Hi, we want a window cleaning robot for our home-care range, for people with tall panes or windows they can't safely lean out of. It holds itself on upright, framed glass by suction, wets the pane from its own tank and rubs off dried rain marks and dust. Dragging a damp cloth over them isn't enough. You start it with one button or with the infrared remote we already sell. The cloths must come off by hand for washing. Plan for 100,000 a year, made for us under contract. The maker is a small-appliance firm with moulding, presswork, machining, painting, electronics and assembly lines, and the usual suppliers for castings, springs, extrusions, motors, rubber, textiles and powder metal.

Without cord and rope it should stay within 330 x 160 x 105 mm, the last being its height off the glass, and under 1.3 kg. The box will say 5.8 kPa of suction and 72 W in normal cleaning. It runs from our approved 24 V, 3.75 A adapter, which has a 4 mm cord. Give it at least 45 ml of water.

It will hang outside people's homes, so if the mains fails it has to stay on the glass for 20 minutes. If it does come off, its 4 mm safety rope has to catch it after a 2 m fall. Count on 450 N along the body and 250 N away from the glass. People will also shove it onto the pane by hand, so allow 150 N on top. Whatever holds the battery must be flame-retardant to V-0.

# The design

**What keeps it on the pane**

1. **Loads.** I expect about 1.22 kg with water, so 12 N of weight. I assume friction of 0.27 to 0.45 between wet cloth and glass. The other loads are the rope's jerk, the hand's push and a stall against the window frame.

2. **Two turning discs, each of them foot, suction cup and mop.** One disc grips while its motor swings the body round it. The other slides and scrubs, and then they swap. The alternative is a tracked body with one suction chamber. Within 330 x 160 mm, two 25 mm belts leave room for a chamber of about 100 x 270 mm, and at 5.8 kPa that presses with 157 N. Force is therefore not the objection. Its belts would run on wet glass, and its cloth would only drag at the robot's own slow travelling speed. A 145 mm disc at 70 rpm rubs at 0.53 m/s at its edge.
   - The discs stand 150 mm apart, which leaves 5 mm between the pads and makes the body 295 x 145 mm.
   - Vacuum reaches a radius of about 60 mm: 5,800 Pa x 0.0113 m² = 66 N per disc.

3. **One fan at the waist, 75 mm from each disc.** Air passes through the pad's hole, six 10 mm holes in the wheel, ports in the chassis and a common plenum. It leaves past the fan motor and under the cap. A greased nitrile lip seals each turning wheel to the chassis. The lip points outward, so the vacuum presses it on. The price is that a leak at one disc weakens both.

**Suction on mains and on battery**

4. **A 64 mm closed impeller at 29,000 rpm.** Its rim runs at 97 m/s, and with an assumed pressure coefficient of 0.51, 0.51 x 1.2 kg/m³ x 97² gives 5.8 kPa. At 20,000 rpm that falls to 2.8 kPa, or 32 N per disc. With both pads at rest, 2 x 32 x 0.27 = 17 N holds the 12 N.

5. **A fan motor wound for the battery, not for 24 V.** A 24 V winding of about 1,300 rpm/V would reach 15,000 rpm on an empty pack at 11.6 V. That is 1.6 kPa, and it holds only about 9.6 N, so the robot would slide. At 2,200 rpm/V, 20,000 rpm needs about 10 V. The motor's driver holds the speed on either supply.

6. **Four 14500 cells, 14.8 V and 0.5 Ah.** With nine tenths of 7.4 Wh usable at 16 W, they last 25 minutes. They lie in a pocket of the plenum lid, in V-0 ABS, under a V-0 nylon strap.

**Turning a pad that is sucked down**

7. **Torque.** A scrubbing pad asks 66 N x 0.059 m x 0.27 to 0.45, plus 0.1 N m for the lip seal: 1.15 to 1.85 N m.

8. **Motor flat, worm first, spur gears second.** Between chassis floor and plenum lid there are 32.6 mm. The motor can is 47 mm long, so it couldn't stand upright between them even with the brief's 12 mm of spare height.
   - The ratio is 42/2 x 56/12 = 98. At 32 mN m and an efficiency of 0.61 the disc gets 1.9 N m at about 70 rpm, and 2.6 N m at the current limit.
   - A single worm stage of 98:1 would need a wheel of about 69 mm and a single-start worm of 5.8 degrees. Its mesh efficiency would be about 0.55 against 0.70 for the two-start worm. That gives 1.7 N m before bearing losses, which is too little.
   - The worm's thrust is about 40 N at stall. A 623 bearing takes it both ways, and a bronze bush carries the shaft's tip.
   - The output shaft runs in two 688 bearings, one in each half of the case. Two flats drive the gear. At stall their edges see about 3 x 2,600 / (2 x 8.5 x 2.71²) = 62 MPa of pressure on the glass-filled gear.

9. **No brake.** The worm can be driven backwards. At rest both pads grip and the bridges short the motors.

**Cloths, water and the rope**

10. **The pad ring snaps on at any angle.** Twelve pointed keys slide between sixty pointed lugs, and four hooks hold. I estimate 35 N to pull it off.

11. **A mist, not a pump.** An ultrasonic mesh disc, fed by a felt wick, sprays from one side. It sits 57 mm off the glass and tilts 30 degrees, so the mist lands about 100 mm out.

12. **The rope lies on a solid bridge moulded in the cover.** The bridge is 4.4 x 6.2 mm. Two sections share 450 N, about 9 MPa in shear. A 6.7 mm spigot and a ninth cover screw lead the pull on into a 10.2 mm chassis post.

**How the pieces are made**

At 100,000 a year, moulds pay for nearly every shape.
- Moulded ABS: cap, tank, pad rings and nozzle block. Cover and chassis are V-0 PC-ABS; plenum lid and fan shroud are V-0 ABS.
- Moulded PA6-GF30: gear cases, output gears, impeller and its cover, cord clamp. These need stiffness.
- Acetal: wheels and worm wheels. The worm wheel's slanted teeth would not draw straight from a mould, so they are hobbed on a moulded blank.
- Sintered: pinions, filled with oil, and the stainless hubs that spread the shaft's torque into the wheels.
- Turned: brass worms and stainless output shafts, the shafts then milled and ground.
- Die-cut: foam gaskets, the battery's silicone foam pad, silicone seals, felt wick and PET panel.
- Pressed rubber: lip seals and filler plug.
- Microfibre: pads, formed and sewn to their hems and elastics.
- Bought: motors, bearings, pins, cells, atomiser, pressure sensor, switches, connectors, screws.

**Leads**

No lead crosses a turning joint. Each drive motor's leads leave the plenum through a slit grommet. Everything plugs into the main board. The supply plug has two ways and the switch plug is three wide with an empty middle, so neither can join both pins of the other's header. A hose takes plenum pressure to the sensor.

**Order of assembly and service**

1. Build both gear drives, grease and close them, and screw them into the chassis.
2. Fit the grommets, then close the plenum with its lid and gasket.
3. Weld the impeller, press it on its motor in the shroud, balance it, and fit the unit.
4. Fit tank, atomiser and nozzle block as one unit, then main board and battery.
5. Fit key, window, lenses, cord and key board in the cover. Plug in the leads and drive nine cover screws from below.
6. Add cap and panel, then lip seals, wheels and the pads on their rings.

For service the pads and wheels come off first, because they hide the cover screws. That makes a battery change a workshop job.

**Check against the brief**

- Size: met, 295 x 145 x 93 mm within 330 x 160 x 105 mm.
- Mass: met on paper. My sum by unit is about 1,170 g, or 1,220 g with the tank full, against 1,300 g. The valves aren't in that sum yet, and have to fit into the 80 g left.
- 5.8 kPa: to be tested; the calculation has no margin. If the fan falls short, it must turn faster or its impeller must grow; either takes more current, which comes off the discs' share.
- 72 W: met by a limit in the controller, which costs rubbing speed. 72 W allows 3 A, of which fan, gripping disc, spray and logic take 2.35 A. At full speed the scrubbing disc asks 0.8 A or so at 1.15 N m, which would make 3.15 A, or 76 W; a dry pad would make it 3.7 A. From 3 A the controller therefore slows the discs, never the fan: 2.35 + 0.65 = 3 A. The scrubbing disc loses about a fifth of its speed at 1.15 N m, and more than half with a dry pad. While the pack charges, its 0.2 A comes off the disc's share too, and so will the valves' current.
- Adapter: met in cleaning, 3 A of its 3.75 A; starting peaks are to be tested. Its 4 mm cord has a 4 mm bush and a clamp with a 3.2 mm gap.
- Water: met, about 53 ml against 45 ml. How well the mist wets the pane is to be tested; its lowest edge may graze the outlet.
- 20 minutes without mains: calculated at 25, to be tested with aged cells.
- Rope, 450 and 250 N: to be tested. If the spigot takes all 450 N, its 31.1 mm² see 14.5 MPa, about half of the 30 MPa or so at which I expect PC-ABS to yield in shear. A 5.5 mm spigot would have 19.6 mm² and see 23 MPa, which is too close. The drop test has to show that post and cover hold as well.
- 150 N by hand: to be tested. The four posts of a lobe take about 38 N each, but the cover's flat top spans between them, about 0.5 mm above the sensor's hose and 1 mm above the power leads. Its sag has to be worked out, and ribs added if it pinches them.
- V-0 round the battery: met by material, not yet shown for the wall thickness. The rating holds only down to a listed thickness, so the grades must be listed for the pocket's 1.3 mm and the 1.2 mm ribs of lid and strap. Pocket and strap are V-0, and so are the silicone foam pad under the cells and the PC-ABS cover above them. Plain foam and plain ABS would be cheaper, but have no V-0 rating.
- Button and infrared remote: the button is met, once the power rocker on the underside is on; the receiver on the key board is to be tested with your remote.
- Cloths off by hand: met by the snap; the force is to be tested.
- Scrubbing: to be tested; 1.9 N m against up to 1.85 is a thin margin at full suction. Less vacuum eases the motor, but dried rain marks must then come off with less force and at the speed that 3 A allows.
- Grip while walking: missed at friction 0.27, and to be tested on wet glass. One pad must carry 12 N and up to 0.9 N m together, and the scrubbing disc's reaction adds to that torque or takes from it, depending on which way it turns. At friction 0.27 it can give 17.8 N or 1.05 N m, not both in full: (12/17.8)² + (0.9/1.05)² = 1.19, and above 1 it slips. A valve for each disc must lower the vacuum under the scrubbing one, and spring open without current, because on battery it takes both pads to hold the weight. The controller turns the scrubbing disc so that its reaction takes from the weight's torque. How far the vacuum must fall has to be worked out for every angle of the body, and so has the valves' place in the common plenum. Less vacuum costs rubbing force.
- Framed panes: the frame is felt by motor current, to be tested. There is no edge sensor for frameless glass.

The model that follows doesn't have the valves yet, and they hold up its release.

design.py (build123d, millimetres) builds the pieces and their assembly, and ends with product, the parts list, where each made piece names the folder of its shop programs. Its other words: bodies: what moves as one, the first standing still; joins: how the copies of a body hold; joints: a tree, each at 0 in the pose drawn; holds_by: the pair that keeps a setting, or hand, or load; stops: copies that meet at the end of a range; couples: gears, screws, belts and cables; followers: pushed along until they touch; cables: drawn only; order: each copy with the way it comes from, and how far; show: about six seconds of the product at work; stands: false if it is held, hung or bolted down; mounted: what a wall, door or bench holds; yearly: how many are made in a year; spec: the ratings, loads, sizes and flows of such a product; drives: what moves each axis; tools: tool points with their payload. Part 1 of 3:

FILE: design.py
"""Twin-disc window cleaning robot: two suction mops on worm gear drives, one fan, one ultrasonic spray."""

import math
from functools import cache

from build123d import *

# The glass is z = 0, the lamps lie toward +y and the nozzle toward -x.

# ---------------------------------------------------------------- skin
DISC_Y = 75
LOBE_R, WAIST_R = 70.6, 64.8  # half widths at the seam
FLOOR_Z, SEAM_Z, SHOULDER_Z, DECK_Z, TOP_Z, HEIGHT = 18, 56, 72, 74, 88, 93
SKIRT_IN, CHASSIS_IN, CHASSIS_EDGE = 0.6, 7.5, 3  # how far the walls lean in from the seam; bottom radius
NECK_R, COVE = 47, 2.5
VENT_W, VENT_H, VENT_Z = 30, 3.5, 80  # alike on both sides
CAP_R, CAP_Z, RIM_W = 49.5, 89.8, 4.8
KEY_Y, KEY_D, NOTCH_R = 52.5, 17.2, 11.2
WINDOW_Y, WINDOW_W, WINDOW_H = 80.3, 42, 20
LENS_Y, LENS_PITCH, LENS_D = 96.5, 11, 5.4
PANEL_Y, PANEL_W, PANEL_H, PANEL_T, PANEL_CORNER = -104.3, 50, 15.5, 0.3, 1.2
SCOOP_Y, SCOOP_W, SCOOP_Z = -129.8, 15, 71
CORD_D, CORD_Z, ROPE_Y, ROPE_D = 4, 79.5, -138, 5.5
NOZZLE_Y, NOZZLE_Z, BLOCK_W = 9.5, 57.5, 35.5
BLOCK_X, BLOCK_BACK_X, BLOCK_Z, BLOCK_TOP = -66.3, -51, 46, 75
BLOCK_CORNER, BLOCK_SHOULDER, OUTLET_D, OUTLET_Z = 4, 4.5, 11.5, 54.5
PAD_R, PAD_HOLE_R, PAD_H = 72.5, 16, 14
PAD_T, HEM_R, FOLD_R = 4, 58, 2  # cloth, the opening in its back, and its turned-in edges

# ---------------------------------------------------------------- walls and fastenings
WALL, FLOOR_T, THIN = 1.8, 1.6, 1.6  # cover, chassis, inner mouldings
DRAFT, GAP = 0.6, 0.15  # least draft in degrees; room round what is let in
SHUT_OFF = 4  # lean in degrees of edges along which a mould's halves shut on each other
ROOT_R, RIB_R = 0.8, 0.4  # inside corners: of walls and bosses, and of thin ribs
LIP_IN, LIP_H = 0.9, 1.5  # lap joint at the seam
BOSS_D, PILOT_D, CLEAR_D = 6, 2.3, 3.2  # for 2.9 thread-forming screws
SMALL_BOSS_D, SMALL_PILOT_D, SMALL_CLEAR_D = 4.8, 1.75, 2.5  # for 2.2 screws
POST_X, POST_YS, POST_Z, TANK_TOP, WELL_D = 47, (50, 100), 76, 69.5, 6.4  # cover screws, reached from below with the wheels off
EXHAUST_R, CAP_SCREW_R, CAP_FLOOR_Z, CAP_SEAT = 27, 38, 91.4, 0.4
ROPE_EXIT_Z, EYE_BEND, EYE_MOUTH, BUSH_D = 62, 2, 0.6, 7  # the rope lies on a rounded bridge of 4.4 x 6.2
EYE_POST_Y, EYE_POST_Z, EYE_POST_D, EYE_SPIGOT_D, EYE_SPIGOT_H = -131.6, 57, 10.2, 6.8, 2.2  # a spigot and a screw lead the rope's pull into the chassis
GRIP_Y, GRIP_X, GRIP_GAP, GRIP_T = -121.5, 5.5, 3.2, 2  # the clamp squeezes the cord by a fifth
FLANGE_W, FLANGE_T = 1.4, 1.2  # key, window and lenses go in from inside

# ---------------------------------------------------------------- discs
WHEEL_R, FLANGE_R, WHEEL_Z, WHEEL_T, SPOKES, SPOKE_START = 51.8, 56, 14.5, 1.6, 12, 15
AIR_HOLES, AIR_HOLE_D = 6, 10  # in the wheel's web
HUB_D, HUB_HEX, HUB_BORE, HUB_AF, HUB_Z, HUB_SEAT_Z = 17.2, 12, 8, 6.4, 17.2, 7
COLLAR_RS = (53.3, 55.1)  # suction shuts the ring's collar on the wheel's flange, so the vacuum reaches the ring's land, R 54 to 65
STUDS, STUD_R, STUD_H, ELASTIC_D = 24, 59, 0.8, 2.5  # the ring's studs drive the cloth
LUGS, LUG_R, LUG_ZS, SLOT_W, KEY_W, POINT = 60, 52, (6.2, 12.1), 1.7, 1.4, 35  # lugs and keys are pointed, and find each other at any angle
GATE_FLAT = 0.7  # on the ring's rim, so that the gate's scar stays off the cloth
HOOKS, HOOK_W, HOOK_T, HOOK_SLIT, BARB, RAMP = 4, 7, 1.1, 1.2, 0.5, 30  # on and off with about 35 N
SEAL_R, SEAL_W, GROOVE_H, SEAL_LIP_R, SEAL_LIP_T, SEAL_PRESS = 34, 2.5, 1.5, 40, 0.9, 0.4
PORT_R, PORT_W, PORT_ARCS = 26, 10, ((52, 76), (188, 36), (316, 36))  # air ports: start and span in degrees

# ---------------------------------------------------------------- disc drive, 42 / 2 x 56 / 12 = 98 : 1
SPUR_M, PINION_N, GEAR_N, SPUR_SHIFT, BACKLASH = 0.8, 12, 56, 0.3, 0.1
WORM_M, WORM_WHEEL_N, WORM_STARTS, WORM_PITCH_D, WORM_LEAD = 0.7, 42, 2, 7, 4.5  # normal module; left hand
WORM_L, WORM_HUB_D, WORM_HUB_L, WORM_ROOT_W, WORM_EDGE, WORM_BORE = 10, 5, 4.5, 0.5, 0.8, 2.99
WORM_BUSH_D, WORM_BUSH_L, WORM_BUSH_GAP, WORM_POST_W = 5, 3, 0.4, 7.8  # carries the motor's shaft beyond the worm
WORM_D, WORM_ROOT_D = WORM_PITCH_D + 2 * WORM_M, WORM_PITCH_D - 2.5 * WORM_M
HELIX = math.degrees(math.atan(WORM_LEAD / math.pi / WORM_PITCH_D))
PIN_Y = -SPUR_M * (PINION_N + GEAR_N) / 2
WORM_WHEEL_M = WORM_M / math.cos(math.radians(HELIX))
WORM_X = (WORM_PITCH_D + WORM_WHEEL_M * WORM_WHEEL_N) / 2
WORM_BUSH_Y = PIN_Y + WORM_L / 2 + WORM_BUSH_GAP
WORM_Z, WORM_WHEEL_B, HEX_AF = 36.5, 6, 6.4
GEAR_Z, GEAR_B, GEAR_HUB_L, PINION_Z, PINION_L = 25.8, 7, 8.5, 25.3, 14.4
PINION_B = WORM_Z - WORM_WHEEL_B / 2 - PINION_Z
GEAR_D, WORM_WHEEL_D = SPUR_M * (GEAR_N + 2 - 2 * SPUR_SHIFT), WORM_WHEEL_M * WORM_WHEEL_N + 2 * WORM_M
PIN_D, PIN_L, PIN_Z, PIN_SEAT_D, PIN_BOSS_D, PINION_BORE = 3, 24, 21.5, 2.97, 7.4, 3.05  # ISO 8734 hardened dowel, the pinion's journal
BEARING_BORE, BEARING_D, BEARING_B, BEARING_ZS = 8, 16, 5, (19.7, 40)  # 688 bearings
JOURNAL_D, SEAT_D, SEAT_MOUTH_R, SEAT_SHOULDER_D = 8.004, 16.04, 8.4, 13.6  # the turning rings are tight (k5), the standing ones slide in
END_PLAY, PLAY = 0.1, 0.1  # of the shaft in its case; of a moulding on its shaft or pilot
SHAFT_Z, SHAFT_D, SHAFT_EDGE, GEAR_AF, SHAFT_THREAD, SHAFT_DRILLED = 9, 10, 0.4, 8.4, 9, 12
CLIP_GROOVE_D, CLIP_T = 7, 0.9  # DIN 6799
CASE_Z, SPLIT_Z, CASE_TOP, BEARING_BOSS_D, EAR_T = 22.5, 32, 43.8, 19.8, 2
CASE_R, CASE_SMALL_R, WORM_BOX_W, WORM_BOX_Y = 25.6, 18.3, 25.6, -13
DOWEL_D, DOWEL_H, DOWEL_SLIDE = 4.8, 1.2, 0.4  # collars round the case's screws place its lid, in slots that point at the gear pin
MOTOR_WALL_Y, MOTOR_WALL, MOTOR_Y = -44.3, 2.5, -52.1
MOTOR_D, MOTOR_L, MOTOR_BOSS_D, MOTOR_BOSS_L, MOTOR_HOLES, MOTOR_TABS = 27.7, 47, 10, 2.5, 16, 22  # RS-395
MOTOR_SHAFT_D, MOTOR_SHAFT_L, MOTOR_FLOAT = 3.005, 33.5, 0.3  # the shaft is m5, tight in the thrust bearing
MOTOR_TAIL = 2  # the shaft stands out of the rear boss, and rests on the anvil while bearing and worm are pressed on
THRUST_BORE, THRUST_D, THRUST_B, THRUST_SHOULDER_D = 3, 10, 4, 8.8  # a 623 bearing takes the worm's thrust both ways, 40 N at stall
THRUST_Y = MOTOR_Y + MOTOR_BOSS_L
CASE_SCREWS = ((0, 30), (-22, -21), (28.5, -8.6))
CASE_FEET = ((26.5, 14), (-26.5, 14), (-16, -43))

# ---------------------------------------------------------------- plenum and fan
PLENUM_X, PLENUM_Y, PLENUM_CORNER = 34, 121, 10  # middle of the wall
LID_Z, LID_T, LID_OVER, LID_SEAT = 54, 1.8, 2.6, 0.4
GASKET_W, GASKET_T, GASKET_GAP = 3.6, 1.5, 1
LID_MIDDLE = [(s * -27, s * 38) for s in (1, -1)]  # these two bosses place the lid, in a round seat and a slot
LID_ENDS = [(sx * 24.5, sy * 113.5) for sx in (-1, 1) for sy in (-1, 1)]
LID_SCREWS = LID_MIDDLE + LID_ENDS
SLIDE, END_SLIDE = 0.6, 1  # travel in the slots of shroud and lid, which takes up unlike shrinkage
LID_RIB_YS, LID_BEAM_X, LID_BEAM_H = (62, 96), 31.2, 7
INLET_R, BOWL_R, SHROUD_Z, SHROUD_SCREW_R = 10, 34.5, 62, 41
FAN_GASKET_RS = (BOWL_R - 0.8, BOWL_R + 2.4)
SHROUD_KNEE_Z, COLLAR_Z, SHROUD_TOP, SHROUD_MOUTH_R, VANES = 66.5, 76, 80, 23.2, 6
IMPELLER_R, EYE_R, BLADE_Z, BLADE_H, BLADES, PLATE_T = 32, 12, 57.5, 6, 9, 1.5
TENON_H, TRIM_W, TRIM_H, EYE_T, EYE_GAP = 0.6, 3, 0.8, 1.3, 0.25
IMPELLER_BORE, FAN_Z, FAN_SEAT_R, FAN_SEAT_T, FAN_LEAD_Z, EAR_SEAT = 2.97, 70, 15, 2, 73.5, 0.6
FAN_D, FAN_L, FAN_BOSS_D, FAN_PCD, FAN_SHAFT_D = 28, 18, 8, 19, 3  # outrunner
GROMMET_YS, GROMMET_W, GROMMET_H, LEAD_Z, LEAD_OFFSET = (-27.5, 26), 7, 9.5, 44.3, 1.3  # notches in the wall for the motors' leads
NIPPLE_AT, NIPPLE_D, NIPPLE_Z = (-18, -41), 3, 60  # for the pressure hose

# ---------------------------------------------------------------- tank and spray
TANK_X, TANK_W, TANK_L, TANK_Z, TANK_WALL = -47, 18, 87, 23, 1.5  # 53 ml
FILLER_D, STOPPER_D, TETHER_Y, PEG_D, PEG_HEAD_D, FIN_W, FIN_H = 7, 7.4, -28, 3, 4.5, 11, 8
BREATHER_Y, BREATHER_D = -20, 1.5  # lets air in through a membrane that holds the water
MESH_D, MESH_T, WASHER_T, WASHER_GAP = 16, 0.7, 1.5, 1.2  # 16 mm atomiser disc
WICK_W, WICK_T, WICK_L, WICK_REACH, WICK_CORNER, WICK_PORT_D = 5, 5, 21.2, 13.5, 1, 8
SPRAY_TILT, SEAT_X, BEAK_X, BEAK_W, RECESS_X, RECESS_W = 30, -57.8, -62.7, 19.6, -53, 22  # the mist meets the glass 100 mm out
SOCKET_RS, SOCKET_L, SOCKET_T, WASHER_RS = (8.2, 7.3), 2.8, 1.3, (4.5, 7.5)
BLOCK_RIM_X, BLOCK_SCREW_Y, BLOCK_SCREW_X = -60.8, 13.2, -62.9

# ---------------------------------------------------------------- electrics
BATTERY_Y, BATTERY_L, CELL_D, CELLS = 79, 52, 14.4, 4  # 14500 cells in a sleeve
BATTERY_Z, BATTERY_PAD_T, STRAP_X, STRAP_W, STRAP_T, STRAP_RIB_H = 55.4, 2, 32.6, 12, 1.6, 4
STRAP_L, STRAP_CORNER = 2 * STRAP_X + 8, 2
BATTERY_PAD = (54, 42, 2)  # width, length, corner
BOARD_T, MAIN_Y, MAIN_Z, MAIN_W, MAIN_L = 1.6, -80, 60, 72, 60
MAIN_HOLES = [(x, y) for x in (-31, 31) for y in (-25, 25)]
BOARD_CORNER, BOARD_HOLE = 3, 2.7
KEYS_Y, KEYS_Z, KEYS_W, KEYS_L = 72, 77.4, 47, 62
KEYS_HOLES = [(x, y) for x in (-19.5, 19.5) for y in (-14, 26)]
XH, VH = (2.5, 9.8, 1), (3.96, 16.5, 1.7)  # JST plugs: pitch, mated height and hole
VH_WIDE = (2 * VH[0], *VH[1:])  # JST B2P3-VH, three ways wide with no middle pin: the supply's plug can't join its two pins
MAIN_PLUGS = {  # kind, ways, x, y, angle
    "supply": (VH, 2, -8, -24, 0), "switch": (VH_WIDE, 2, 21, -24, 0), "motor A": (XH, 2, 21, 24.5, 0), "motor B": (XH, 2, 9, 24.5, 0),
    "spray": (XH, 2, -31.5, 13, 90), "battery": (XH, 3, 31.5, -13, 90), "fan": (XH, 4, -6, 24.5, 0), "keys": (XH, 7, 31.5, 7, 90)}
ARCH_Z, POWER_ARCH_Z = (MAIN_Z + BOARD_T + height + 6 for _, height, _ in (XH, VH))  # where the leads cross the main board
KEYS_PLUG = (XH, 7, 10, -26.5, 0)  # on the underside
SENSOR_AT, SENSOR_H = (-18, 14), 10
SWITCH_H, KEY_TRAVEL = 4.6, 0.9  # the key holds the switch 0.4 into its 1.3 of travel
ROCKER_AT, ROCKER_W, ROCKER_L = (47, 0), 12.7, 19

UP = (Align.CENTER, Align.CENTER, Align.MIN)
CUT = Mode.SUBTRACT
ORIGIN = [(0, 0)]


# ================================================================ shared features
def level(z):
    return Plane.XY.offset(z)


def side(x):
    """The plane at x whose z axis points to -x."""
    return Plane((x, 0, 0), x_dir=(0, -1, 0), z_dir=(-1, 0, 0))


def lean(height, draft=DRAFT):
    return abs(height) * math.tan(math.radians(draft))


def polar(r, count, start=0):
    return [(r * math.cos(a), r * math.sin(a)) for a in (math.radians(start + 360 * k / count) for k in range(count))]


def both_discs(points):
    """Points given about disc A's axis, at both discs."""
    return [(s * x, s * (y + DISC_Y)) for s in (1, -1) for x, y in points]


def peg(points, root, tip, d, draft=DRAFT, mode=Mode.ADD, plane=Plane.XY):
    """Round bosses or cored holes from root to tip: d across at the tip, wider at the root by the draft."""
    radii = (d / 2 + lean(tip - root, draft), d / 2)[:: 1 if tip > root else -1]
    with Locations(*[plane.location * Pos(x, y, min(root, tip)) for x, y in points]):
        if draft:
            Cone(*radii, abs(tip - root), align=UP, mode=mode)
        else:
            Cylinder(d / 2, abs(tip - root), align=UP, mode=mode)


def bore(points, start, end, d, plane=Plane.XY):
    """Holes without draft: short ones, seats and pin holes."""
    peg(points, start, end, d, 0, CUT, plane)


def pilot(points, mouth, bottom, d):
    """Cored holes for thread-forming screws: d at the mouth, drafted, with a lead-in."""
    peg(points, mouth, bottom, d - 2 * lean(bottom - mouth), mode=CUT)
    peg(points, mouth, mouth + math.copysign(0.4, bottom - mouth), d - 0.1, 40, CUT)


def slot(at, toward, travel, d, z):
    """A slot d wide that points at another place."""
    with BuildSketch(level(z)) as outline:
        with Locations(at):
            SlotCenterToCenter(travel, d, rotation=math.degrees(math.atan2(toward[1] - at[1], toward[0] - at[0])))
    return outline.sketch


def cove(z, radius=ROOT_R):
    """Rounds the inside corners in which the last feature stands on the face at z."""
    fillet(edges(Select.LAST).filter_by_position(Axis.Z, z - 0.01, z + 0.01), radius)


def oblong(plane, at, w, h, r=0, angle=0):
    with BuildSketch(plane) as outline:
        with Locations(at):
            RectangleRounded(w, h, r, rotation=angle) if r else Rectangle(w, h, rotation=angle)
    return outline.sketch


def bar(at, w, h, root, tip, r=0, angle=0, draft=DRAFT, mode=Mode.ADD, planes=level):
    """A rib, pad or pocket from root to tip: w x h at the tip, larger at the root by the draft."""
    more = lean(tip - root, draft)
    loft([oblong(planes(root), at, w + 2 * more, h + 2 * more, r and r + more, angle), oblong(planes(tip), at, w, h, r, angle)], ruled=True, mode=mode)


def rib(at, w, h, root, tip):
    """A drafted rib, w x h at the tip, with a fillet at the root."""
    with BuildPart() as one:
        extrude(oblong(level(root), at, w + 4 * RIB_R, h + 4 * RIB_R), math.copysign(0.2, root - tip))
        bar(at, w, h, root, tip)
        cove(root, RIB_R)
    add(one.part)


def spokes(count, inner, outer, thickness, root, tip, start=0, mode=Mode.ADD):
    """Radial ribs or slots between two radii."""
    with BuildPart() as one:
        bar(((inner + outer) / 2, 0), outer - inner, thickness, root, tip)
    with PolarLocations(0, count, start):
        add(one.part, mode=mode)


def section(*points):
    """A half section in (r, z), to be revolved about z."""
    with BuildSketch(Plane.XZ) as profile:
        with BuildLine():
            Polyline(*points, close=True)
        make_face()
    return profile.sketch


def rounded_section(corners, *points):
    """A half section with a fillet at each of these corners."""
    with BuildSketch(Plane.XZ) as profile:
        Polygon(*points, align=None)
        fillet([profile.vertices().sort_by_distance(corner)[0] for corner in corners], ROOT_R)
    return profile.sketch


def boss(points, root, tip, d, mode=Mode.ADD):
    """Drafted bosses, d across at the tip, with a fillet at the root."""
    foot, under = d / 2 + lean(tip - root), root - math.copysign(0.2, tip - root)
    edge = foot + ROOT_R + 0.1
    with BuildPart() as one:
        revolve(rounded_section([(foot, root)], (0, under), (edge, under), (edge, root), (foot, root), (d / 2, tip), (0, tip)))
    with Locations(*points):
        add(one.part, mode=mode)


def ring_section(inner, outer, root, tip):
    """The section of a round wall that lies between inner and outer at its tip, drafted on both sides."""
    more = lean(tip - root)
    return section((inner - more, root), (outer + more, root), (outer, tip), (inner, tip))


def annulus(inner, outer, z=0):
    with BuildSketch(level(z)) as outline:
        Circle(outer)
        Circle(inner, mode=CUT)
    return outline.sketch


def flatted(d, across, z, flats=2):
    """A round section with two or four flats."""
    with BuildSketch(level(z)) as outline:
        Circle(d / 2)
        Rectangle(across if flats == 4 else 2 * d, across, mode=Mode.INTERSECT)
    return outline.sketch


def hexagon(across, z, corner=0):
    with BuildSketch(level(z)) as outline:
        RegularPolygon(across / 2, 6, major_radius=False)
        if corner:
            fillet(outline.vertices(), corner)
    return outline.sketch


def teeth(module, count, z, turn=0, shift=0):
    """A 20 degree involute wheel with a tooth on +x and rounded roots; each flank is one arc."""
    pitch = module * count / 2
    base, tip, root = pitch * math.cos(math.radians(20)), pitch + (1 + shift) * module, pitch - (1.25 - shift) * module
    thickness = (math.pi / 2 + 2 * shift * math.tan(math.radians(20))) * module - BACKLASH
    foot = max(base, root + 0.25 * module)
    involute = lambda r: math.tan(a := math.acos(base / r)) - a
    half = lambda r: math.degrees(thickness / (2 * pitch) + involute(pitch) - involute(r))
    at = lambda r, angle: Vector(r, 0).rotate(Axis.Z, angle + turn)
    step, radii = 360 / count, (foot, pitch + shift * module, tip)
    tooth = ([(r, -half(r)) for r in radii], [(tip, -half(tip)), (tip, 0), (tip, half(tip))],
             [(r, half(r)) for r in radii[::-1]], [(foot, half(foot)), (root, step / 2), (foot, step - half(foot))])
    with BuildSketch(level(z)) as outline:
        add(Face(Wire([Edge.make_three_point_arc(*[at(r, a + k * step) for r, a in arc]) for k in range(count) for arc in tooth])))
    return outline.sketch


POSTS = [(sx * POST_X, sy * y) for sx in (-1, 1) for sy in (-1, 1) for y in POST_YS]
TANK_POSTS = [(-POST_X, s * POST_YS[0]) for s in (-1, 1)]  # these two screws also clamp the tank's ears
PLAIN_POSTS = [p for p in POSTS if p not in TANK_POSTS]
EYE_POST, HOOD_Z = [(0, EYE_POST_Y)], EYE_POST_Z + EYE_SPIGOT_H + PLAY
POST_TOPS = ((PLAIN_POSTS, POST_Z), (TANK_POSTS, TANK_TOP), (EYE_POST, EYE_POST_Z))
CAP_SCREWS, SHROUD_SCREWS, FAN_SCREWS = polar(CAP_SCREW_R, 4, 45), polar(SHROUD_SCREW_R, 4, 45), polar(FAN_PCD / 2, 3, 90)
LENSES = [(k * LENS_PITCH, LENS_Y) for k in (-1, 0, 1)]
MAIN_SCREWS = [(x, y + MAIN_Y) for x, y in MAIN_HOLES]
KEYS_SCREWS = [(x, y + KEYS_Y) for x, y in KEYS_HOLES]
GRIP_SCREWS = [(s * GRIP_X, GRIP_Y) for s in (-1, 1)]
STRAP_SCREWS = [(s * STRAP_X, BATTERY_Y) for s in (-1, 1)]
NOZZLE = [(-NOZZLE_Y, NOZZLE_Z)]  # in a side() plane
BLOCK_SCREWS = [(-NOZZLE_Y + s * BLOCK_SCREW_Y, NOZZLE_Z) for s in (-1, 1)]
LID_UNDER, INNER_TOP, FLOOR_TOP = LID_Z - LID_T, TOP_Z - WALL, FLOOR_Z + FLOOR_T
RIM_Z, WHEEL_UNDER = LID_UNDER - GASKET_GAP, WHEEL_Z - WHEEL_T


# ================================================================ housing
def eight(inset, z):
    """The figure of eight, set in from the seam's outline: two lobes joined by two hollow arcs."""
    hollow = (DISC_Y**2 + WAIST_R**2 - LOBE_R**2) / (2 * (LOBE_R - WAIST_R))
    r, turn = LOBE_R - inset, math.atan2(DISC_Y, WAIST_R + hollow)
    x, y = r * math.cos(turn), DISC_Y - r * math.sin(turn)
    with BuildSketch(level(z)) as outline:
        with BuildLine():
            for s in (1, -1):
                ThreePointArc((s * x, s * y), (0, s * (DISC_Y + r)), (-s * x, s * y))
                ThreePointArc((-s * x, s * y), (-s * (WAIST_R - inset), 0), (-s * x, -s * y))
        make_face()
    return outline.sketch


@cache
def cover_form(inset):
    """The cover's skin as a solid, set in all round: skirt, deck, two 45 degree cones and the fan's neck."""
    shoulder, deck, top, neck = SHOULDER_Z - 0.4 * inset, DECK_Z - inset, TOP_Z - inset, NECK_R - inset
    edge = inset + SKIRT_IN + deck - shoulder
    foot, inside = LOBE_R - edge - 0.15 * inset, inset == WALL  # the inside is rounded
    sunk = ROOT_R / 2 if inside else 0
    with BuildPart() as form:
        loft([eight(inset, SEAM_Z), eight(inset + SKIRT_IN, shoulder), eight(edge, deck)], ruled=True)
        if inside:
            fillet(form.edges().filter_by_position(Axis.Z, shoulder - 0.01, deck + 0.01).filter_by(GeomType.LINE, reverse=True), ROOT_R)
        for s in (1, -1):
            with BuildPart() as lobe:
                with Locations((0, s * DISC_Y, deck - sunk)):
                    Cone(foot + sunk, foot - (top - deck), top - deck + sunk, align=UP, rotation=(0, 0, -90 * s))
                if inside:
                    fillet(lobe.edges().sort_by(Axis.Z)[-1], ROOT_R)
        with BuildSketch(Plane.YZ) as profile:
            with BuildLine():
                Polyline((neck + COVE, deck), (neck + COVE, deck - 1), (0, deck - 1), (0, top), (neck - 0.5, top), (neck, deck + COVE))
                RadiusArc((neck, deck + COVE), (neck + COVE, deck), -1.4 * COVE)
            make_face()
            if inside:
                fillet(profile.vertices().sort_by_distance((neck, top))[0], ROOT_R)
        revolve()
    return form.part


@cache
def scoop():
    """The recess at the tip for the cord and the rope's eye."""
    with BuildPart() as cutter:
        bar((0, SCOOP_Y - 15), SCOOP_W, 30, TOP_Z + 1, SCOOP_Z, r=3, draft=1)
        fillet(cutter.edges().group_by(Axis.Z)[0], 1.5)
    return cutter.part


@cache
def cover_notch():
    """The opening for the nozzle block."""
    with BuildPart() as cutter:
        bar((BLOCK_BACK_X + GAP - 15, NOZZLE_Y), 30, BLOCK_W + 2 * GAP, SEAM_Z - 1, BLOCK_TOP, r=BLOCK_CORNER + GAP)
    return cutter.part


def vent(start, end):
    """An exhaust slot through the neck, along x."""
    with BuildPart() as cutter:
        with BuildSketch(Plane.YZ.offset(start)):
            with Locations((0, VENT_Z)):
                SlotOverall(VENT_W, VENT_H)
        extrude(amount=end - start)
    return cutter.part


def tip_holes(reach):
    """The cord's hole and the rope's flared way out, along -y as far as reach."""
    skin = DISC_Y + LOBE_R - SKIRT_IN / 2
    with BuildPart() as cutter:
        peg([(0, CORD_Z)], -SCOOP_Y - WALL - 1, reach, BUSH_D, 0, plane=Plane.XZ)
        peg([(0, ROPE_EXIT_Z)], EYE_BEND + ROPE_D / 2 - ROPE_Y, reach, ROPE_D, 0, plane=Plane.XZ)
        peg([(0, ROPE_EXIT_Z)], skin + EYE_MOUTH, skin - 2 * EYE_MOUTH, ROPE_D - EYE_MOUTH, 35, plane=Plane.XZ)
    return cutter.part


def rope_way():
    """Down through the scoop's floor from a flared mouth, and round the bridge."""
    r, bend = ROPE_D / 2, ROPE_D / 2 + EYE_BEND
    with BuildPart() as cutter:
        with BuildSketch(level(ROPE_EXIT_Z + bend)):
            with Locations((0, ROPE_Y)):
                Circle(r)
        revolve(axis=Axis((0, ROPE_Y - bend, ROPE_EXIT_Z + bend), (-1, 0, 0)), revolution_arc=90)
        peg([(0, ROPE_Y)], ROPE_EXIT_Z + bend, SCOOP_Z, ROPE_D, 0)
        peg([(0, ROPE_Y)], SCOOP_Z, SCOOP_Z - 2 * EYE_MOUTH, ROPE_D - EYE_MOUTH, 35)
    return cutter.part


def rope_hood():
    """Walls round the scoop, and under its floor a solid bridge, which two cheeks tie to a screw boss."""
    floor, bottom, way, at = SCOOP_Z - WALL, HOOD_Z, ROPE_D + 0.4, (0, SCOOP_Y - 15)
    with BuildPart() as hood:
        bar(at, SCOOP_W + 2 * WALL - 0.4, 30 + 2 * WALL - 0.4, TOP_Z, bottom, r=3 + WALL, draft=1)
        bar(at, SCOOP_W, 30, SEAM_Z, floor, r=3, mode=CUT)
        bar(at, way + 2 * WALL, 31, floor, bottom)
        bar((0, ROPE_Y + way / 2 - 15), way, 30, SEAM_Z, floor, r=ROPE_D / 2, mode=CUT)
        extrude(oblong(Plane.YZ, (ROPE_Y - 10, ROPE_EXIT_Z + 10), 20, 20, ROPE_D / 2 + EYE_BEND), way / 2 + 1, both=True)
    return hood.part


def make_cover():
    with BuildPart() as room:
        add(cover_form(WALL))
        add(rope_hood(), mode=CUT)
        boss(PLAIN_POSTS, INNER_TOP, POST_Z, BOSS_D, mode=CUT)
        boss(TANK_POSTS, INNER_TOP, TANK_TOP + TANK_WALL, BOSS_D, mode=CUT)
        boss(KEYS_SCREWS, INNER_TOP, KEYS_Z + BOARD_T, SMALL_BOSS_D, mode=CUT)
        boss(CAP_SCREWS, INNER_TOP, TOP_Z - 7.5, SMALL_BOSS_D, mode=CUT)
        boss(GRIP_SCREWS, INNER_TOP, CORD_Z - GRIP_GAP / 2, SMALL_BOSS_D, mode=CUT)
        bar((0, GRIP_Y), 2 * GRIP_X, 1, TOP_Z, CORD_Z + GRIP_GAP / 2, mode=CUT)  # bites the cord
    with BuildPart() as cover:
        add(cover_form(0))
        add(room.part, mode=CUT)
        extrude(eight(LIP_IN - GAP, SEAM_Z), LIP_H + 0.2, mode=CUT)
        peg(EYE_POST, HOOD_Z, EYE_POST_Z, EYE_SPIGOT_D - 0.1)  # the spigot seats on the floor of the post's socket
        add([scoop(), cover_notch(), vent(NECK_R - 8, NECK_R + 3), vent(8 - NECK_R, -NECK_R - 3), tip_holes(DISC_Y + LOBE_R + 1)], mode=CUT)
        add(rope_way(), mode=CUT)
        with BuildSketch(level(INNER_TOP)):
            Circle(EXHAUST_R)
            with Locations((0, KEY_Y)):
                Circle(KEY_D / 2 + 0.25)
            with Locations((0, WINDOW_Y)):
                SlotOverall(WINDOW_W + 2 * GAP, WINDOW_H + 2 * GAP)
            with Locations(*LENSES):
                Circle(LENS_D / 2 + 0.1)
        extrude(amount=WALL, mode=CUT)
        extrude(oblong(level(TOP_Z), (0, PANEL_Y), PANEL_W + 2 * GAP, PANEL_H + 2 * GAP, PANEL_CORNER + GAP), -PANEL_T, mode=CUT)
        pilot(PLAIN_POSTS, POST_Z, INNER_TOP, PILOT_D)
        pilot(TANK_POSTS, TANK_TOP + TANK_WALL, INNER_TOP, PILOT_D)
        pilot(EYE_POST, EYE_POST_Z, SCOOP_Z - WALL, PILOT_D)
        pilot(KEYS_SCREWS, KEYS_Z + BOARD_T, INNER_TOP, SMALL_PILOT_D)
        pilot(GRIP_SCREWS, CORD_Z - GRIP_GAP / 2, INNER_TOP, SMALL_PILOT_D)
        bore(CAP_SCREWS, TOP_Z, TOP_Z - CAP_SEAT, 8.3)
        pilot(CAP_SCREWS, TOP_Z - CAP_SEAT, TOP_Z - 6.2, SMALL_PILOT_D)
    return cover.part


@cache
def chassis_form(inset):
    """The chassis' skin as a solid, set in all round."""
    bottom = FLOOR_Z + inset
    with BuildPart() as form:
        loft([eight(inset + CHASSIS_IN * (SEAM_Z - bottom) / (SEAM_Z - FLOOR_Z), bottom), eight(inset, SEAM_Z)], ruled=True)
        fillet(form.edges().group_by(Axis.Z)[0], CHASSIS_EDGE - inset)
    return form.part


@cache
def chassis_notch():
    """The seat of the nozzle block."""
    with BuildPart() as cutter:
        bar((BLOCK_X, NOZZLE_Y), 16, BLOCK_W + 2 * GAP, SEAM_Z + LIP_H + 1, BLOCK_Z - GAP)
    return cutter.part


def plenum_outline(more, z):
    return oblong(level(z), (0, 0), 2 * (PLENUM_X + more), 2 * (PLENUM_Y + more), PLENUM_CORNER + more)


def chassis_cores():
    """What is cored from below: the screw wells and the hollows under the lid's bosses."""
    with BuildPart() as cutter:
        for posts, top in POST_TOPS:
            peg(posts, FLOOR_Z, top - WALL, WELL_D)
        peg(LID_SCREWS, FLOOR_Z, LID_UNDER - 11, BOSS_D - 2.6)
    return cutter.part


def make_chassis():
    with BuildPart() as plenum:  # the vacuum chamber's wall
        loft([plenum_outline(0.7 + lean(RIM_Z - FLOOR_TOP), FLOOR_TOP), plenum_outline(0.7, RIM_Z)], ruled=True)
        loft([plenum_outline(-0.7 - lean(RIM_Z - FLOOR_TOP), FLOOR_TOP), plenum_outline(-0.7, RIM_Z)], ruled=True, mode=CUT)
        for y in GROMMET_YS:
            bar((PLENUM_X, y), 4, GROMMET_W, RIM_Z, RIM_Z - GROMMET_H, draft=3, mode=CUT)
    with BuildPart() as web:  # ties the rope's post to both walls
        bar((0, (EYE_POST_Y - PLENUM_Y) / 2), 1.2, -EYE_POST_Y - PLENUM_Y, FLOOR_TOP, RIM_Z - 1)
        bar((0, EYE_POST_Y - 10), 1.2, 20, FLOOR_TOP, SEAM_Z - 0.5)
        add(chassis_form(FLOOR_T / 2), mode=Mode.INTERSECT)
    with BuildPart() as groove:  # for the wheel seal
        revolve(ring_section(SEAL_R - 1.3, SEAL_R - 0.1, FLOOR_Z, FLOOR_Z - GROOVE_H))
        revolve(ring_section(SEAL_R + SEAL_W + 0.1, SEAL_R + SEAL_W + 1.3, FLOOR_Z, FLOOR_Z - GROOVE_H))
    with BuildPart() as chassis:
        add(chassis_form(0))
        extrude(eight(LIP_IN, SEAM_Z), LIP_H)
        add(chassis_form(FLOOR_T), mode=CUT)
        extrude(eight(FLOOR_T, SEAM_Z), LIP_H, mode=CUT)
        add(chassis_notch(), mode=CUT)
        add(plenum.part)
        cove(FLOOR_TOP)
        add(web.part)
        with Locations(*both_discs(ORIGIN)):
            add(groove.part)
        for posts, top in POST_TOPS:
            boss(posts, FLOOR_TOP, top, EYE_POST_D if posts == EYE_POST else WELL_D + 2.6)
            bore(posts, top - WALL, top, CLEAR_D)
        inner_web = chassis.faces().filter_by_position(Axis.X, -1, 1).filter_by_position(Axis.Y, EYE_POST_Y + WELL_D, -PLENUM_Y - THIN)
        fillet([edge for flank in inner_web.sort_by(SortBy.AREA)[-2:] for edge in flank.edges().sort_by(Axis.Z)[:-1]], RIB_R)
        peg(EYE_POST, EYE_POST_Z, EYE_POST_Z + EYE_SPIGOT_H, EYE_POST_D, 0)
        bore(EYE_POST, EYE_POST_Z, EYE_POST_Z + EYE_SPIGOT_H, EYE_SPIGOT_D + PLAY)
        peg(EYE_POST, EYE_POST_Z + EYE_SPIGOT_H, EYE_POST_Z + EYE_SPIGOT_H - 0.5, EYE_SPIGOT_D, 40, CUT)
        boss(LID_SCREWS, FLOOR_TOP, LID_UNDER + LID_SEAT, BOSS_D)
        boss(both_discs(CASE_FEET), FLOOR_TOP, SPLIT_Z - EAR_T, BOSS_D)
        peg(ORIGIN, FLOOR_Z, FLOOR_Z - GROOVE_H, 4.4, 0)  # sprue pip
        add(chassis_cores(), mode=CUT)
        pilot(LID_SCREWS, LID_UNDER + LID_SEAT, LID_UNDER - 9.2, PILOT_D)
        pilot(both_discs(CASE_FEET), SPLIT_Z - EAR_T, FLOOR_TOP, PILOT_D)
        with BuildSketch(level(FLOOR_Z)):
            for s, turn in ((1, 0), (-1, 180)):
                for start, span in PORT_ARCS:
                    SlotArc(CenterArc((0, s * DISC_Y), PORT_R, start + turn, span, mode=Mode.PRIVATE), PORT_W)
            with Locations(*both_discs(ORIGIN)):
                Circle(BEARING_BOSS_D / 2 + GAP)
            with Locations(ROCKER_AT):
                Rectangle(ROCKER_W + 0.2, ROCKER_L + 0.2)
            with Locations((TANK_X, 0)):
                Circle(FILLER_D / 2 + TANK_WALL + 0.2)
            with Locations((TANK_X, TETHER_Y)):
                Circle(PEG_D / 2 + 0.05)
        extrude(amount=FLOOR_T, mode=CUT)
    return chassis.part


def cap_outline(inset, z):
    """The cap's circle with the notch for the start key."""
    with BuildSketch(level(z)) as outline:
        Circle(CAP_R - inset)
        with Locations((0, KEY_Y + 0.5)):
            Circle(NOTCH_R + inset, mode=CUT)
        fillet(outline.vertices().group_by(Axis.Y)[-1], 1.6 if inset < 1 else 0.6)
    return outline.sketch


def make_cap_rim():
    """A tray on four cupped legs; the exhaust leaves through the gap under it."""
    with BuildPart() as rim:
        extrude(cap_outline(0, CAP_Z), HEIGHT - CAP_Z)
        fillet(rim.edges().group_by(Axis.Z)[-1], 0.8)
        extrude(cap_outline(RIM_W, CAP_FLOOR_Z), HEIGHT - CAP_FLOOR_Z, mode=CUT)
        peg(CAP_SCREWS, CAP_Z, TOP_Z - CAP_SEAT, 8)
        bore(CAP_SCREWS, CAP_FLOOR_Z, TOP_Z + 1.2, 5)
        bore(CAP_SCREWS, CAP_FLOOR_Z, TOP_Z - CAP_SEAT, SMALL_CLEAR_D)
        bore(ORIGIN, CAP_Z, CAP_FLOOR_Z, 2 * EXHAUST_R)
    return rim.part


def make_cap_face():
    """Held by adhesive tape; it peels off to bare the rim's screws."""
    with BuildPart() as face:
        extrude(cap_outline(RIM_W + GAP, 0), HEIGHT - CAP_FLOOR_Z - 0.1)
    return face.part


def make_window():
    """The infrared receiver's window, flush with the cover."""
    with BuildPart() as window:
        for grow, start, depth, mode in ((0, 0, WALL, Mode.ADD), (FLANGE_W, -FLANGE_T, FLANGE_T, Mode.ADD), (-THIN, -FLANGE_T, FLANGE_T + WALL - THIN, CUT)):
            with BuildSketch(level(start)):
                SlotOverall(WINDOW_W + 2 * grow, WINDOW_H + 2 * grow)
            extrude(amount=depth, mode=mode)
    return window.part


def make_start_key():
    with BuildPart() as key:
        peg(ORIGIN, 0, WALL + 0.3, KEY_D)
        fillet(key.edges().sort_by(Axis.Z)[-1], 0.6)
        peg(ORIGIN, -FLANGE_T, 0, KEY_D + 2 * FLANGE_W, 0)
        bore(ORIGIN, -FLANGE_T, WALL + 0.3 - THIN, KEY_D - 2 * THIN)
        peg(ORIGIN, WALL - 1, KEYS_Z + BOARD_T + SWITCH_H - INNER_TOP, 2.6)
    return key.part


def make_lens():
    """A light pipe from the lamp on the key board to the cover's face."""
    with BuildPart() as lens:
        peg(ORIGIN, 0, WALL + 0.2, LENS_D, 0)
        fillet(lens.edges().sort_by(Axis.Z)[-1], 0.6)
        peg(ORIGIN, -FLANGE_T, 0, LENS_D + 2, 0)
        peg(ORIGIN, -FLANGE_T, -5.2, 2.6, 2)
    return lens.part


def make_cord_clamp():
    with BuildPart() as clamp:
        extrude(oblong(Plane.XY, (0, 0), 2 * GRIP_X + 7, 7, 2), -GRIP_T)
        bore([(x, 0) for x, _ in GRIP_SCREWS], 0, -GRIP_T, SMALL_CLEAR_D)
    return clamp.part


def make_panel():
    with BuildPart() as panel:
        extrude(oblong(Plane.XY, (0, 0), PANEL_W, PANEL_H, PANEL_CORNER), PANEL_T)
    return panel.part


# ================================================================ discs
def pad_section(inner, upper):
    """One layer of the pad: a turned-in edge round its hole, the flat, and the bend round the ring up to the seam."""
    seam, way = PAD_H / 2, 1 if upper else -1
    back, turn, fold = seam - PAD_T, PAD_R - seam, inner + PAD_T + FOLD_R
    at = lambda r, height: (r, seam + way * height)
    with BuildSketch(Plane.XZ) as profile:
        with BuildLine():
            Polyline(at(inner, back - FOLD_R), at(inner, 0), at(inner + PAD_T, 0), at(inner + PAD_T, back - FOLD_R))
            RadiusArc(at(inner + PAD_T, back - FOLD_R), at(fold, back), way * FOLD_R)
            Line(at(fold, back), at(turn, back))
            RadiusArc(at(turn, back), at(PAD_R - PAD_T, 0), way * back)
            Line(at(PAD_R - PAD_T, 0), at(PAD_R, 0))
            RadiusArc(at(PAD_R, 0), at(turn, seam), -way * seam)
            Line(at(turn, seam), at(fold, seam))
            RadiusArc(at(fold, seam), at(inner, back - FOLD_R), -way * (PAD_T + FOLD_R))
        make_face()
    return profile.sketch


def make_pad():
    """The microfibre face that wipes the glass."""
    with BuildPart() as pad:
        revolve(pad_section(PAD_HOLE_R, False))
    return pad.part


def make_pad_hem():
    """The back of the pad, which its elastic gathers behind the ring."""
    with BuildPart() as hem:
        revolve(pad_section(HEM_R, True))
    return hem.part


def make_pad_elastic():
    """Sewn to the hem's edge; it stretches over the ring's rim, and draws the hem in behind it."""
    with BuildPart() as elastic:
        Torus(HEM_R - ELASTIC_D / 2, ELASTIC_D / 2)
    return elastic.part


def pointed(width, root, tip, inner, outer):
    """A lug or key on +x between two radii, from root to a point at tip."""
    half = width / 2
    eaves = tip - math.copysign((half - 0.1) / math.tan(math.radians(POINT)), tip - root)
    with BuildPart() as lug:
        with BuildSketch(Plane.YZ.offset(inner)):
            with BuildLine():
                Polyline((-half - lean(eaves - root), root), (half + lean(eaves - root), root), (half, eaves), (0.1, tip), (-0.1, tip), (-half, eaves), close=True)
            make_face()
        extrude(amount=outer - inner, dir=(1, 0, 0))
    return lug.part


def make_pad_ring():
    """Carries the pad. The wheel's keys slide between the lugs in its collar, and the wheel's hooks catch under them."""
    edge, top, turn, (inner, outer) = PAD_R - PAD_T, PAD_T + THIN, PAD_R - PAD_H / 2, COLLAR_RS
    with BuildPart() as lugs:
        with PolarLocations(0, LUGS, SPOKE_START + 180 / LUGS):
            add(pointed(2 * math.pi * LUG_R / LUGS - SLOT_W, *LUG_ZS, LUG_R - 1, inner + 0.5))
        peg(ORIGIN, WHEEL_UNDER, LUG_ZS[0], 2 * LUG_R, mode=CUT)
    with BuildPart() as ribs:  # under the hem, and lower where its edge and elastic lie
        spokes(STUDS, outer - 0.9, turn + 0.9, 1.1, top - 0.5, PAD_H - PAD_T - 0.2)
        peg(ORIGIN, PAD_H - PAD_T, PAD_H / 2 - 0.3, 2 * (HEM_R + PAD_T + FOLD_R / 2), mode=CUT)
    with BuildPart() as ring:
        with BuildSketch(Plane.XZ) as profile:
            with BuildLine():
                Polyline((edge, PAD_H / 2), (turn + 0.6, PAD_H / 2), (turn, top), (outer, top), (outer - 0.1, WHEEL_UNDER), (inner + 0.4, WHEEL_UNDER),
                         (inner + 0.1, WHEEL_UNDER - 0.5), (inner, LUG_ZS[0]), (inner + 0.1, PAD_T), (turn, PAD_T))
                RadiusArc((turn, PAD_T), (edge, PAD_H / 2), turn - edge)
            make_face()
            fillet(profile.vertices().filter_by_position(Axis.Y, top, top), ROOT_R)
        revolve()
        split(bisect_by=Plane.YZ.offset(edge - GATE_FLAT), keep=Keep.BOTTOM)
        add([lugs.part, ribs.part])
        peg(polar(STUD_R, STUDS), PAD_T, PAD_T - STUD_H, 0.9, 25)
    return ring.part


def make_wheel_hub():
    """Takes the shaft's square, and spreads its torque into the wheel by a hexagon."""
    with BuildPart() as hub:
        extrude(hexagon(HUB_HEX, SHAFT_Z, ROOT_R), HUB_Z - SHAFT_Z)
        extrude(flatted(HUB_BORE, HUB_AF, SHAFT_Z, 4), HUB_Z - SHAFT_Z, mode=CUT)
        peg(ORIGIN, HUB_Z, HUB_Z - 0.5, HUB_BORE + 0.1, 40, CUT)
    return hub.part


def skirt_section(inner, *points):
    """The wheel's flange, and a wall that hangs from it between inner and the wheel's radius, rounded at both roots."""
    roots, web = ((inner, WHEEL_UNDER), (WHEEL_R, WHEEL_UNDER)), inner - 2 * ROOT_R
    return rounded_section(roots, roots[0], (web, WHEEL_UNDER), (web, WHEEL_Z), (FLANGE_R, WHEEL_Z), (FLANGE_R, WHEEL_UNDER), roots[1], *points)


def hook_section():
    """A springy arm of the wheel's skirt; both ramps of its barb slide, so that the ring goes on and comes off by hand."""
    back, tip, low, slope = WHEEL_R - 0.1 - HOOK_T, LUG_R + BARB, PAD_T + 0.1, math.tan(math.radians(RAMP))
    crest = LUG_ZS[0] - BARB / slope
    return skirt_section(back - 0.1, (WHEEL_R - 0.1, crest + (tip - WHEEL_R + 0.1) / slope), (tip, crest), (tip - (crest - low) * slope, low), (back, low))


def make_wheel():
    """A ribbed web with air holes, on which the seal runs; its skirt carries keys and hooks for the pad ring."""
    low = PAD_T + 0.2
    with BuildPart() as hooks:
        revolve(hook_section())
        with BuildPart(mode=Mode.INTERSECT):
            spokes(HOOKS, WHEEL_R - 3, FLANGE_R, HOOK_W, WHEEL_UNDER, PAD_T)
    with BuildPart() as keys:
        with PolarLocations(0, SPOKES, SPOKE_START):
            add(pointed(KEY_W, WHEEL_UNDER, LUG_ZS[0], WHEEL_R - 0.6, FLANGE_R))
        peg(ORIGIN, WHEEL_UNDER, PAD_T, 2 * COLLAR_RS[0] - 0.6, mode=Mode.INTERSECT)
    with BuildPart() as wheel:
        peg(ORIGIN, WHEEL_UNDER, WHEEL_Z, 2 * FLANGE_R, 0)
        boss(ORIGIN, WHEEL_UNDER, low, HUB_D)
        boss(ORIGIN, WHEEL_Z, HUB_Z, HUB_D)
        revolve(skirt_section(WHEEL_R - 1.5, (WHEEL_R - 0.1, low + 0.7), (WHEEL_R - 0.5, low), (WHEEL_R - 1.4, low)))
        spokes(HOOKS, WHEEL_R - 3, FLANGE_R, HOOK_W + 2 * HOOK_SLIT, PAD_T, WHEEL_UNDER, mode=CUT)
        spokes(SPOKES, HUB_D / 2 - 1, WHEEL_R - 0.8, 1, WHEEL_UNDER, low, SPOKE_START)
        revolve(ring_section(PAD_HOLE_R - 1, PAD_HOLE_R + PAD_T + FOLD_R / 2, PAD_T, PAD_H / 2 + 0.2), mode=CUT)  # room for the pad's turned-in edge
        add([hooks.part, keys.part])
        bore(polar(PORT_R - 1, AIR_HOLES), WHEEL_UNDER, WHEEL_Z, AIR_HOLE_D)
        extrude(hexagon(HUB_HEX - PLAY / 2, SHAFT_Z, ROOT_R), HUB_Z - SHAFT_Z, mode=CUT)
        loft([hexagon(HUB_HEX - PLAY / 2, HUB_Z - 0.6, ROOT_R), hexagon(HUB_HEX + 0.6, HUB_Z, ROOT_R)], ruled=True, mode=CUT)
        peg(ORIGIN, low, HUB_SEAT_Z, HUB_D - 2 * THIN, mode=CUT)
        cove(HUB_SEAT_Z)
        bore(ORIGIN, HUB_SEAT_Z, SHAFT_Z, 4.4)
    return wheel.part


def make_wheel_seal():
    """A face seal. Its greased lip points outward, so that the vacuum presses it onto the wheel; it is drawn unbent."""
    heel, tip = FLOOR_Z - GROOVE_H, WHEEL_Z - SEAL_PRESS
    with BuildPart() as seal:
        revolve(section((SEAL_R, FLOOR_Z), (SEAL_R + SEAL_W, FLOOR_Z), (SEAL_R + SEAL_W, heel), (SEAL_LIP_R, tip + SEAL_LIP_T), (SEAL_LIP_R - 0.4, tip),
                        (SEAL_R + 0.4, heel - 0.2), (SEAL_R, heel)))
    return seal.part


# ================================================================ disc drive
PIN_AT = [(0, PIN_Y)]
MOTOR_SCREWS = [(WORM_X + s * MOTOR_HOLES / 2, WORM_Z) for s in (-1, 1)]  # in Plane.XZ


@cache
def case_form(inset, end):
    """Half of the gear case as a solid, from the split to end: round both wheels and the worm."""
    less = 2 * (inset + lean(end - SPLIT_Z))
    back = MOTOR_WALL_Y - THIN + lean(WORM_Z - SPLIT_Z)
    corner, last = ROOT_R + THIN - inset, -1 if end > SPLIT_Z else 0
    with BuildPart() as form:
        for at, r in ((ORIGIN, CASE_R), (PIN_AT, CASE_SMALL_R)):
            with BuildPart() as drum:
                peg(at, SPLIT_Z, end, 2 * r - less)
                fillet(drum.edges().group_by(Axis.Z)[last], corner)
        with BuildPart() as box:
            bar((WORM_X, (back + WORM_BOX_Y) / 2), WORM_BOX_W - less, WORM_BOX_Y - back - less, SPLIT_Z, end)
            rounded = box.edges() - box.edges().group_by(Axis.Z)[-1 - last]
            if inset < THIN or end > SPLIT_Z:  # the end at the motor's wall is rounded only in the case's hollow
                rounded -= box.faces().sort_by(Axis.Y)[0].edges()
            fillet(rounded, corner)
    return form.part


def case_ears(points, z):
    """Flat ears that reach from these screws into the case's wall."""
    with BuildSketch(level(z)) as ears:
        for x, y in points:
            way = Vector(-x, (PIN_Y if y < PIN_Y else 0) - y).normalized()
            with Locations(Vector(x, y) + way * 3):
                SlotCenterToCenter(6, BOSS_D + 0.8, rotation=math.degrees(math.atan2(way.Y, way.X)))
    return ears.sketch


def motor_wall(z):
    thickness = MOTOR_WALL + (WORM_Z - z) * lean(1)
    return oblong(level(z), (WORM_X, MOTOR_WALL_Y - MOTOR_WALL + thickness / 2), WORM_BOX_W - 2 * lean(z - SPLIT_Z), thickness)

def motor_holes(reach):
    """The worm's way in, the room for the thrust bearing and the motor's pilot, and two screw holes, along -y as far as reach."""
    axis = [(WORM_X, WORM_Z)]
    with BuildPart() as cutter:
        peg(axis, -MOTOR_WALL_Y - 0.5, reach, THRUST_SHOULDER_D, 0, plane=Plane.XZ)
        peg(axis, -THRUST_Y - THRUST_B - END_PLAY / 2, reach, MOTOR_BOSS_D + PLAY, 0, plane=Plane.XZ)
        peg(axis, -MOTOR_Y, -MOTOR_Y - 0.4, MOTOR_BOSS_D, 45, plane=Plane.XZ)
        peg(MOTOR_SCREWS, -MOTOR_WALL_Y - 0.5, reach, 2.7, 0, plane=Plane.XZ)
    return cutter.part


def worm_bush_seat(reach):
    """The seat of the worm's bush and the hole behind it, along -y as far as reach."""
    with BuildPart() as cutter:
        peg([(WORM_X, WORM_Z)], -WORM_BUSH_Y - WORM_BUSH_L, reach, WORM_BUSH_D - 0.05, 0, plane=Plane.XZ)
        peg([(WORM_X, WORM_Z)], -WORM_BUSH_Y - WORM_BUSH_L - 1.5, reach, MOTOR_SHAFT_D + 1, 0, plane=Plane.XZ)
    return cutter.part


def make_gear_case():
    seat, seat_r, floor, top = BEARING_ZS[0] - END_PLAY, SEAT_D / 2, CASE_Z + THIN, WORM_Z + WORM_POST_W / 2
    wall = MOTOR_WALL - MOTOR_WALL_Y
    with BuildPart() as post:  # for the worm's bush, clear of both wheels
        bar((WORM_X, WORM_BUSH_Y + WORM_BUSH_L / 2 + 0.45), WORM_POST_W, WORM_BUSH_L + 0.9, floor, top)
        for at, d in ((ORIGIN, GEAR_D), (PIN_AT, WORM_WHEEL_D)):
            peg(at, top, floor, d + 0.6, mode=CUT)
    with BuildPart() as case:
        add(case_form(0, CASE_Z))
        extrude(case_ears(CASE_SCREWS + CASE_FEET, SPLIT_Z), -EAR_T)
        peg(CASE_SCREWS, SPLIT_Z - EAR_T, CASE_Z, BOSS_D)
        peg(CASE_SCREWS, SPLIT_Z, SPLIT_Z + DOWEL_H, DOWEL_D, 0)
        for end in (CASE_Z, CASE_TOP):  # the motor's wall: square outside, drafted elsewhere
            loft([motor_wall(SPLIT_Z), motor_wall(end)], ruled=True)
        add(case_form(THIN, floor), mode=CUT)
        peg([(WORM_X, WORM_Z)], wall, -MOTOR_Y, THRUST_D + 2 * THIN, plane=Plane.XZ)  # the motor stands on a sleeve, two tubes and a rib
        peg(MOTOR_SCREWS, wall, -MOTOR_Y, 5.6, plane=Plane.XZ)
        bar((WORM_X, WORM_Z - 8), THIN, 8, wall, -MOTOR_Y, planes=Plane.XZ.offset)
        add(post.part)
        add([motor_holes(1 - MOTOR_Y), worm_bush_seat(1 - WORM_BUSH_Y)], mode=CUT)
        boss(ORIGIN, CASE_Z, FLOOR_Z + 0.2, BEARING_BOSS_D - 0.1)
        boss(ORIGIN, floor, PINION_Z, BEARING_BOSS_D)
        boss(PIN_AT, CASE_Z, PIN_Z - 1.3, PIN_BOSS_D)
        boss(PIN_AT, floor, PINION_Z - GAP, PIN_BOSS_D)
        revolve(section((0, FLOOR_Z), (SEAT_SHOULDER_D / 2, FLOOR_Z), (SEAT_SHOULDER_D / 2, seat), (seat_r, seat),
                        (seat_r, PINION_Z - SEAT_MOUTH_R + seat_r), (SEAT_MOUTH_R, PINION_Z), (0, PINION_Z)), mode=CUT)
        bore(PIN_AT, PIN_Z, PINION_Z, PIN_SEAT_D)
        peg(PIN_AT, PINION_Z - GAP, PINION_Z - GAP - 0.3, PIN_D - 0.1, 45, CUT)
        pilot(CASE_SCREWS, SPLIT_Z, CASE_Z + 1.2, PILOT_D)
        bore(CASE_SCREWS, SPLIT_Z, SPLIT_Z + DOWEL_H, CLEAR_D - 0.1)
        bore(CASE_FEET, SPLIT_Z, SPLIT_Z - EAR_T, CLEAR_D)
    return case.part


def lid_end():
    """The end of the lid that the motor's wall closes. Its two outer edges lean; the inner ones stay close to that wall."""
    near, far, face = WORM_X - WORM_BOX_W / 2 - GAP, WORM_X + WORM_BOX_W / 2, MOTOR_WALL_Y + GAP
    with BuildPart() as cutter:
        for z in (SPLIT_Z, CASE_TOP):
            flare, draft = lean(CASE_TOP - z, SHUT_OFF), lean(CASE_TOP - z)
            with BuildSketch(level(z)):
                Polygon((near - flare, face - 6 - flare), (far + 4 + flare, face - 6 - flare), (far + 4 + flare, face + flare), (far, face + flare),
                        (far - THIN / 2, face + draft), (near - flare, face + draft), align=None)
        loft(ruled=True)
    return cutter.part


SHOULDERS = (BEARING_ZS[0] + BEARING_B, BEARING_ZS[1])
SHAFT_TOP, CLIP_Z, HUB_FLAT_Z = BEARING_ZS[1] + BEARING_B, GEAR_Z + GEAR_HUB_L + 2 * PLAY, HUB_Z + 0.3
JOURNAL_Z, PIN_TOP, LID_EAR_Z = HUB_FLAT_Z + 0.8, PIN_Z + PIN_L + PLAY, SPLIT_Z + DOWEL_H + THIN


def make_gear_case_lid():
    """Slides over the upper bearing and the pin, onto the case's three collars."""
    seat, seat_r, ceiling = SHAFT_TOP, SEAT_D / 2, CASE_TOP - THIN
    mouth = PINION_Z + PINION_L + GAP
    with BuildPart() as lid:
        add(case_form(0, CASE_TOP))
        extrude(case_ears(CASE_SCREWS, SPLIT_Z), LID_EAR_Z - SPLIT_Z)
        add(case_form(THIN, ceiling), mode=CUT)
        add(lid_end(), mode=CUT)
        for at, d in ((ORIGIN, BEARING_BOSS_D), (PIN_AT, PIN_BOSS_D)):
            boss(at, CASE_TOP, seat + 2, d)
        boss(ORIGIN, ceiling, mouth, BEARING_BOSS_D)
        boss(PIN_AT, ceiling, mouth, HEX_AF + 2.6)  # keeps the worm wheel on its hexagon
        revolve(section((0, mouth), (SEAT_MOUTH_R, mouth), (seat_r, mouth + SEAT_MOUTH_R - seat_r), (seat_r, seat),
                        (SEAT_SHOULDER_D / 2, seat), (SEAT_SHOULDER_D / 2, seat + 0.6), (0, seat + 0.6)), mode=CUT)
        bore(PIN_AT, mouth, PIN_TOP, PINION_BORE)
        peg(PIN_AT, mouth, mouth + 0.4, PIN_D - 0.1, 45, CUT)
        for at in CASE_SCREWS:
            extrude(slot(at, PIN_AT[0], DOWEL_SLIDE, DOWEL_D + PLAY, SPLIT_Z), DOWEL_H + PLAY, mode=CUT)
            loft([slot(at, PIN_AT[0], DOWEL_SLIDE, DOWEL_D + PLAY + more, z) for more, z in ((0.5, SPLIT_Z), (0, SPLIT_Z + 0.35))], ruled=True, mode=CUT)
        bore(CASE_SCREWS, SPLIT_Z, LID_EAR_Z, CLEAR_D)
    return lid.part


def make_output_shaft():
    """A square drives the wheel, two flats take the gear."""
    end, small, large, groove, edge = (HUB_BORE - PLAY) / 2, JOURNAL_D / 2, SHAFT_D / 2, CLIP_GROOVE_D / 2, SHAFT_EDGE
    with BuildPart() as shaft:
        revolve(section((0, SHAFT_Z), (end - edge, SHAFT_Z), (end, SHAFT_Z + edge), (end, JOURNAL_Z), (small, JOURNAL_Z + 0.2),
                        (small, SHOULDERS[0]), (large, SHOULDERS[0]),
                        (large, CLIP_Z), (groove, CLIP_Z), (groove, CLIP_Z + CLIP_T + 0.05), (large, CLIP_Z + CLIP_T + 0.05),
                        (large, SHOULDERS[1] - edge), (large - edge, SHOULDERS[1]), (small, SHOULDERS[1]),
                        (small, SHAFT_TOP - edge), (small - edge, SHAFT_TOP), (0, SHAFT_TOP)))
        for count, across, start, stop in ((2, GEAR_AF, GEAR_Z, SHAFT_TOP), (4, HUB_AF - PLAY, SHAFT_Z, HUB_FLAT_Z)):
            with Locations((0, 0, start)), PolarLocations(across / 2 + 1, count, 90):
                Box(2, SHAFT_D, stop - start, align=UP, mode=CUT)
        thread, drilled = SHAFT_Z + SHAFT_THREAD, SHAFT_Z + SHAFT_DRILLED
        revolve(section((0, SHAFT_Z), (2.2, SHAFT_Z), (2, SHAFT_Z + 0.2), (2, thread), (1.65, thread), (1.65, drilled - 1), (0, drilled)), mode=CUT)  # M4
    return shaft.part


def web_pockets(inner, outer, width, web):
    """Cores both faces of a wheel down to its web."""
    revolve(ring_section(inner, outer, -0.01, (width - web) / 2), mode=CUT)
    revolve(ring_section(inner, outer, width + 0.01, (width + web) / 2), mode=CUT)


def make_output_gear():
    with BuildPart() as gear:
        extrude(teeth(SPUR_M, GEAR_N, 0, 180 / GEAR_N, -SPUR_SHIFT), GEAR_B)
        web_pockets(7.4, GEAR_D / 2 - 4, GEAR_B, 2.8)
        peg(ORIGIN, GEAR_B, GEAR_HUB_L, 14.6)
        extrude(flatted(SHAFT_D + PLAY, GEAR_AF + PLAY, 0), GEAR_HUB_L, mode=CUT)
    return gear.part
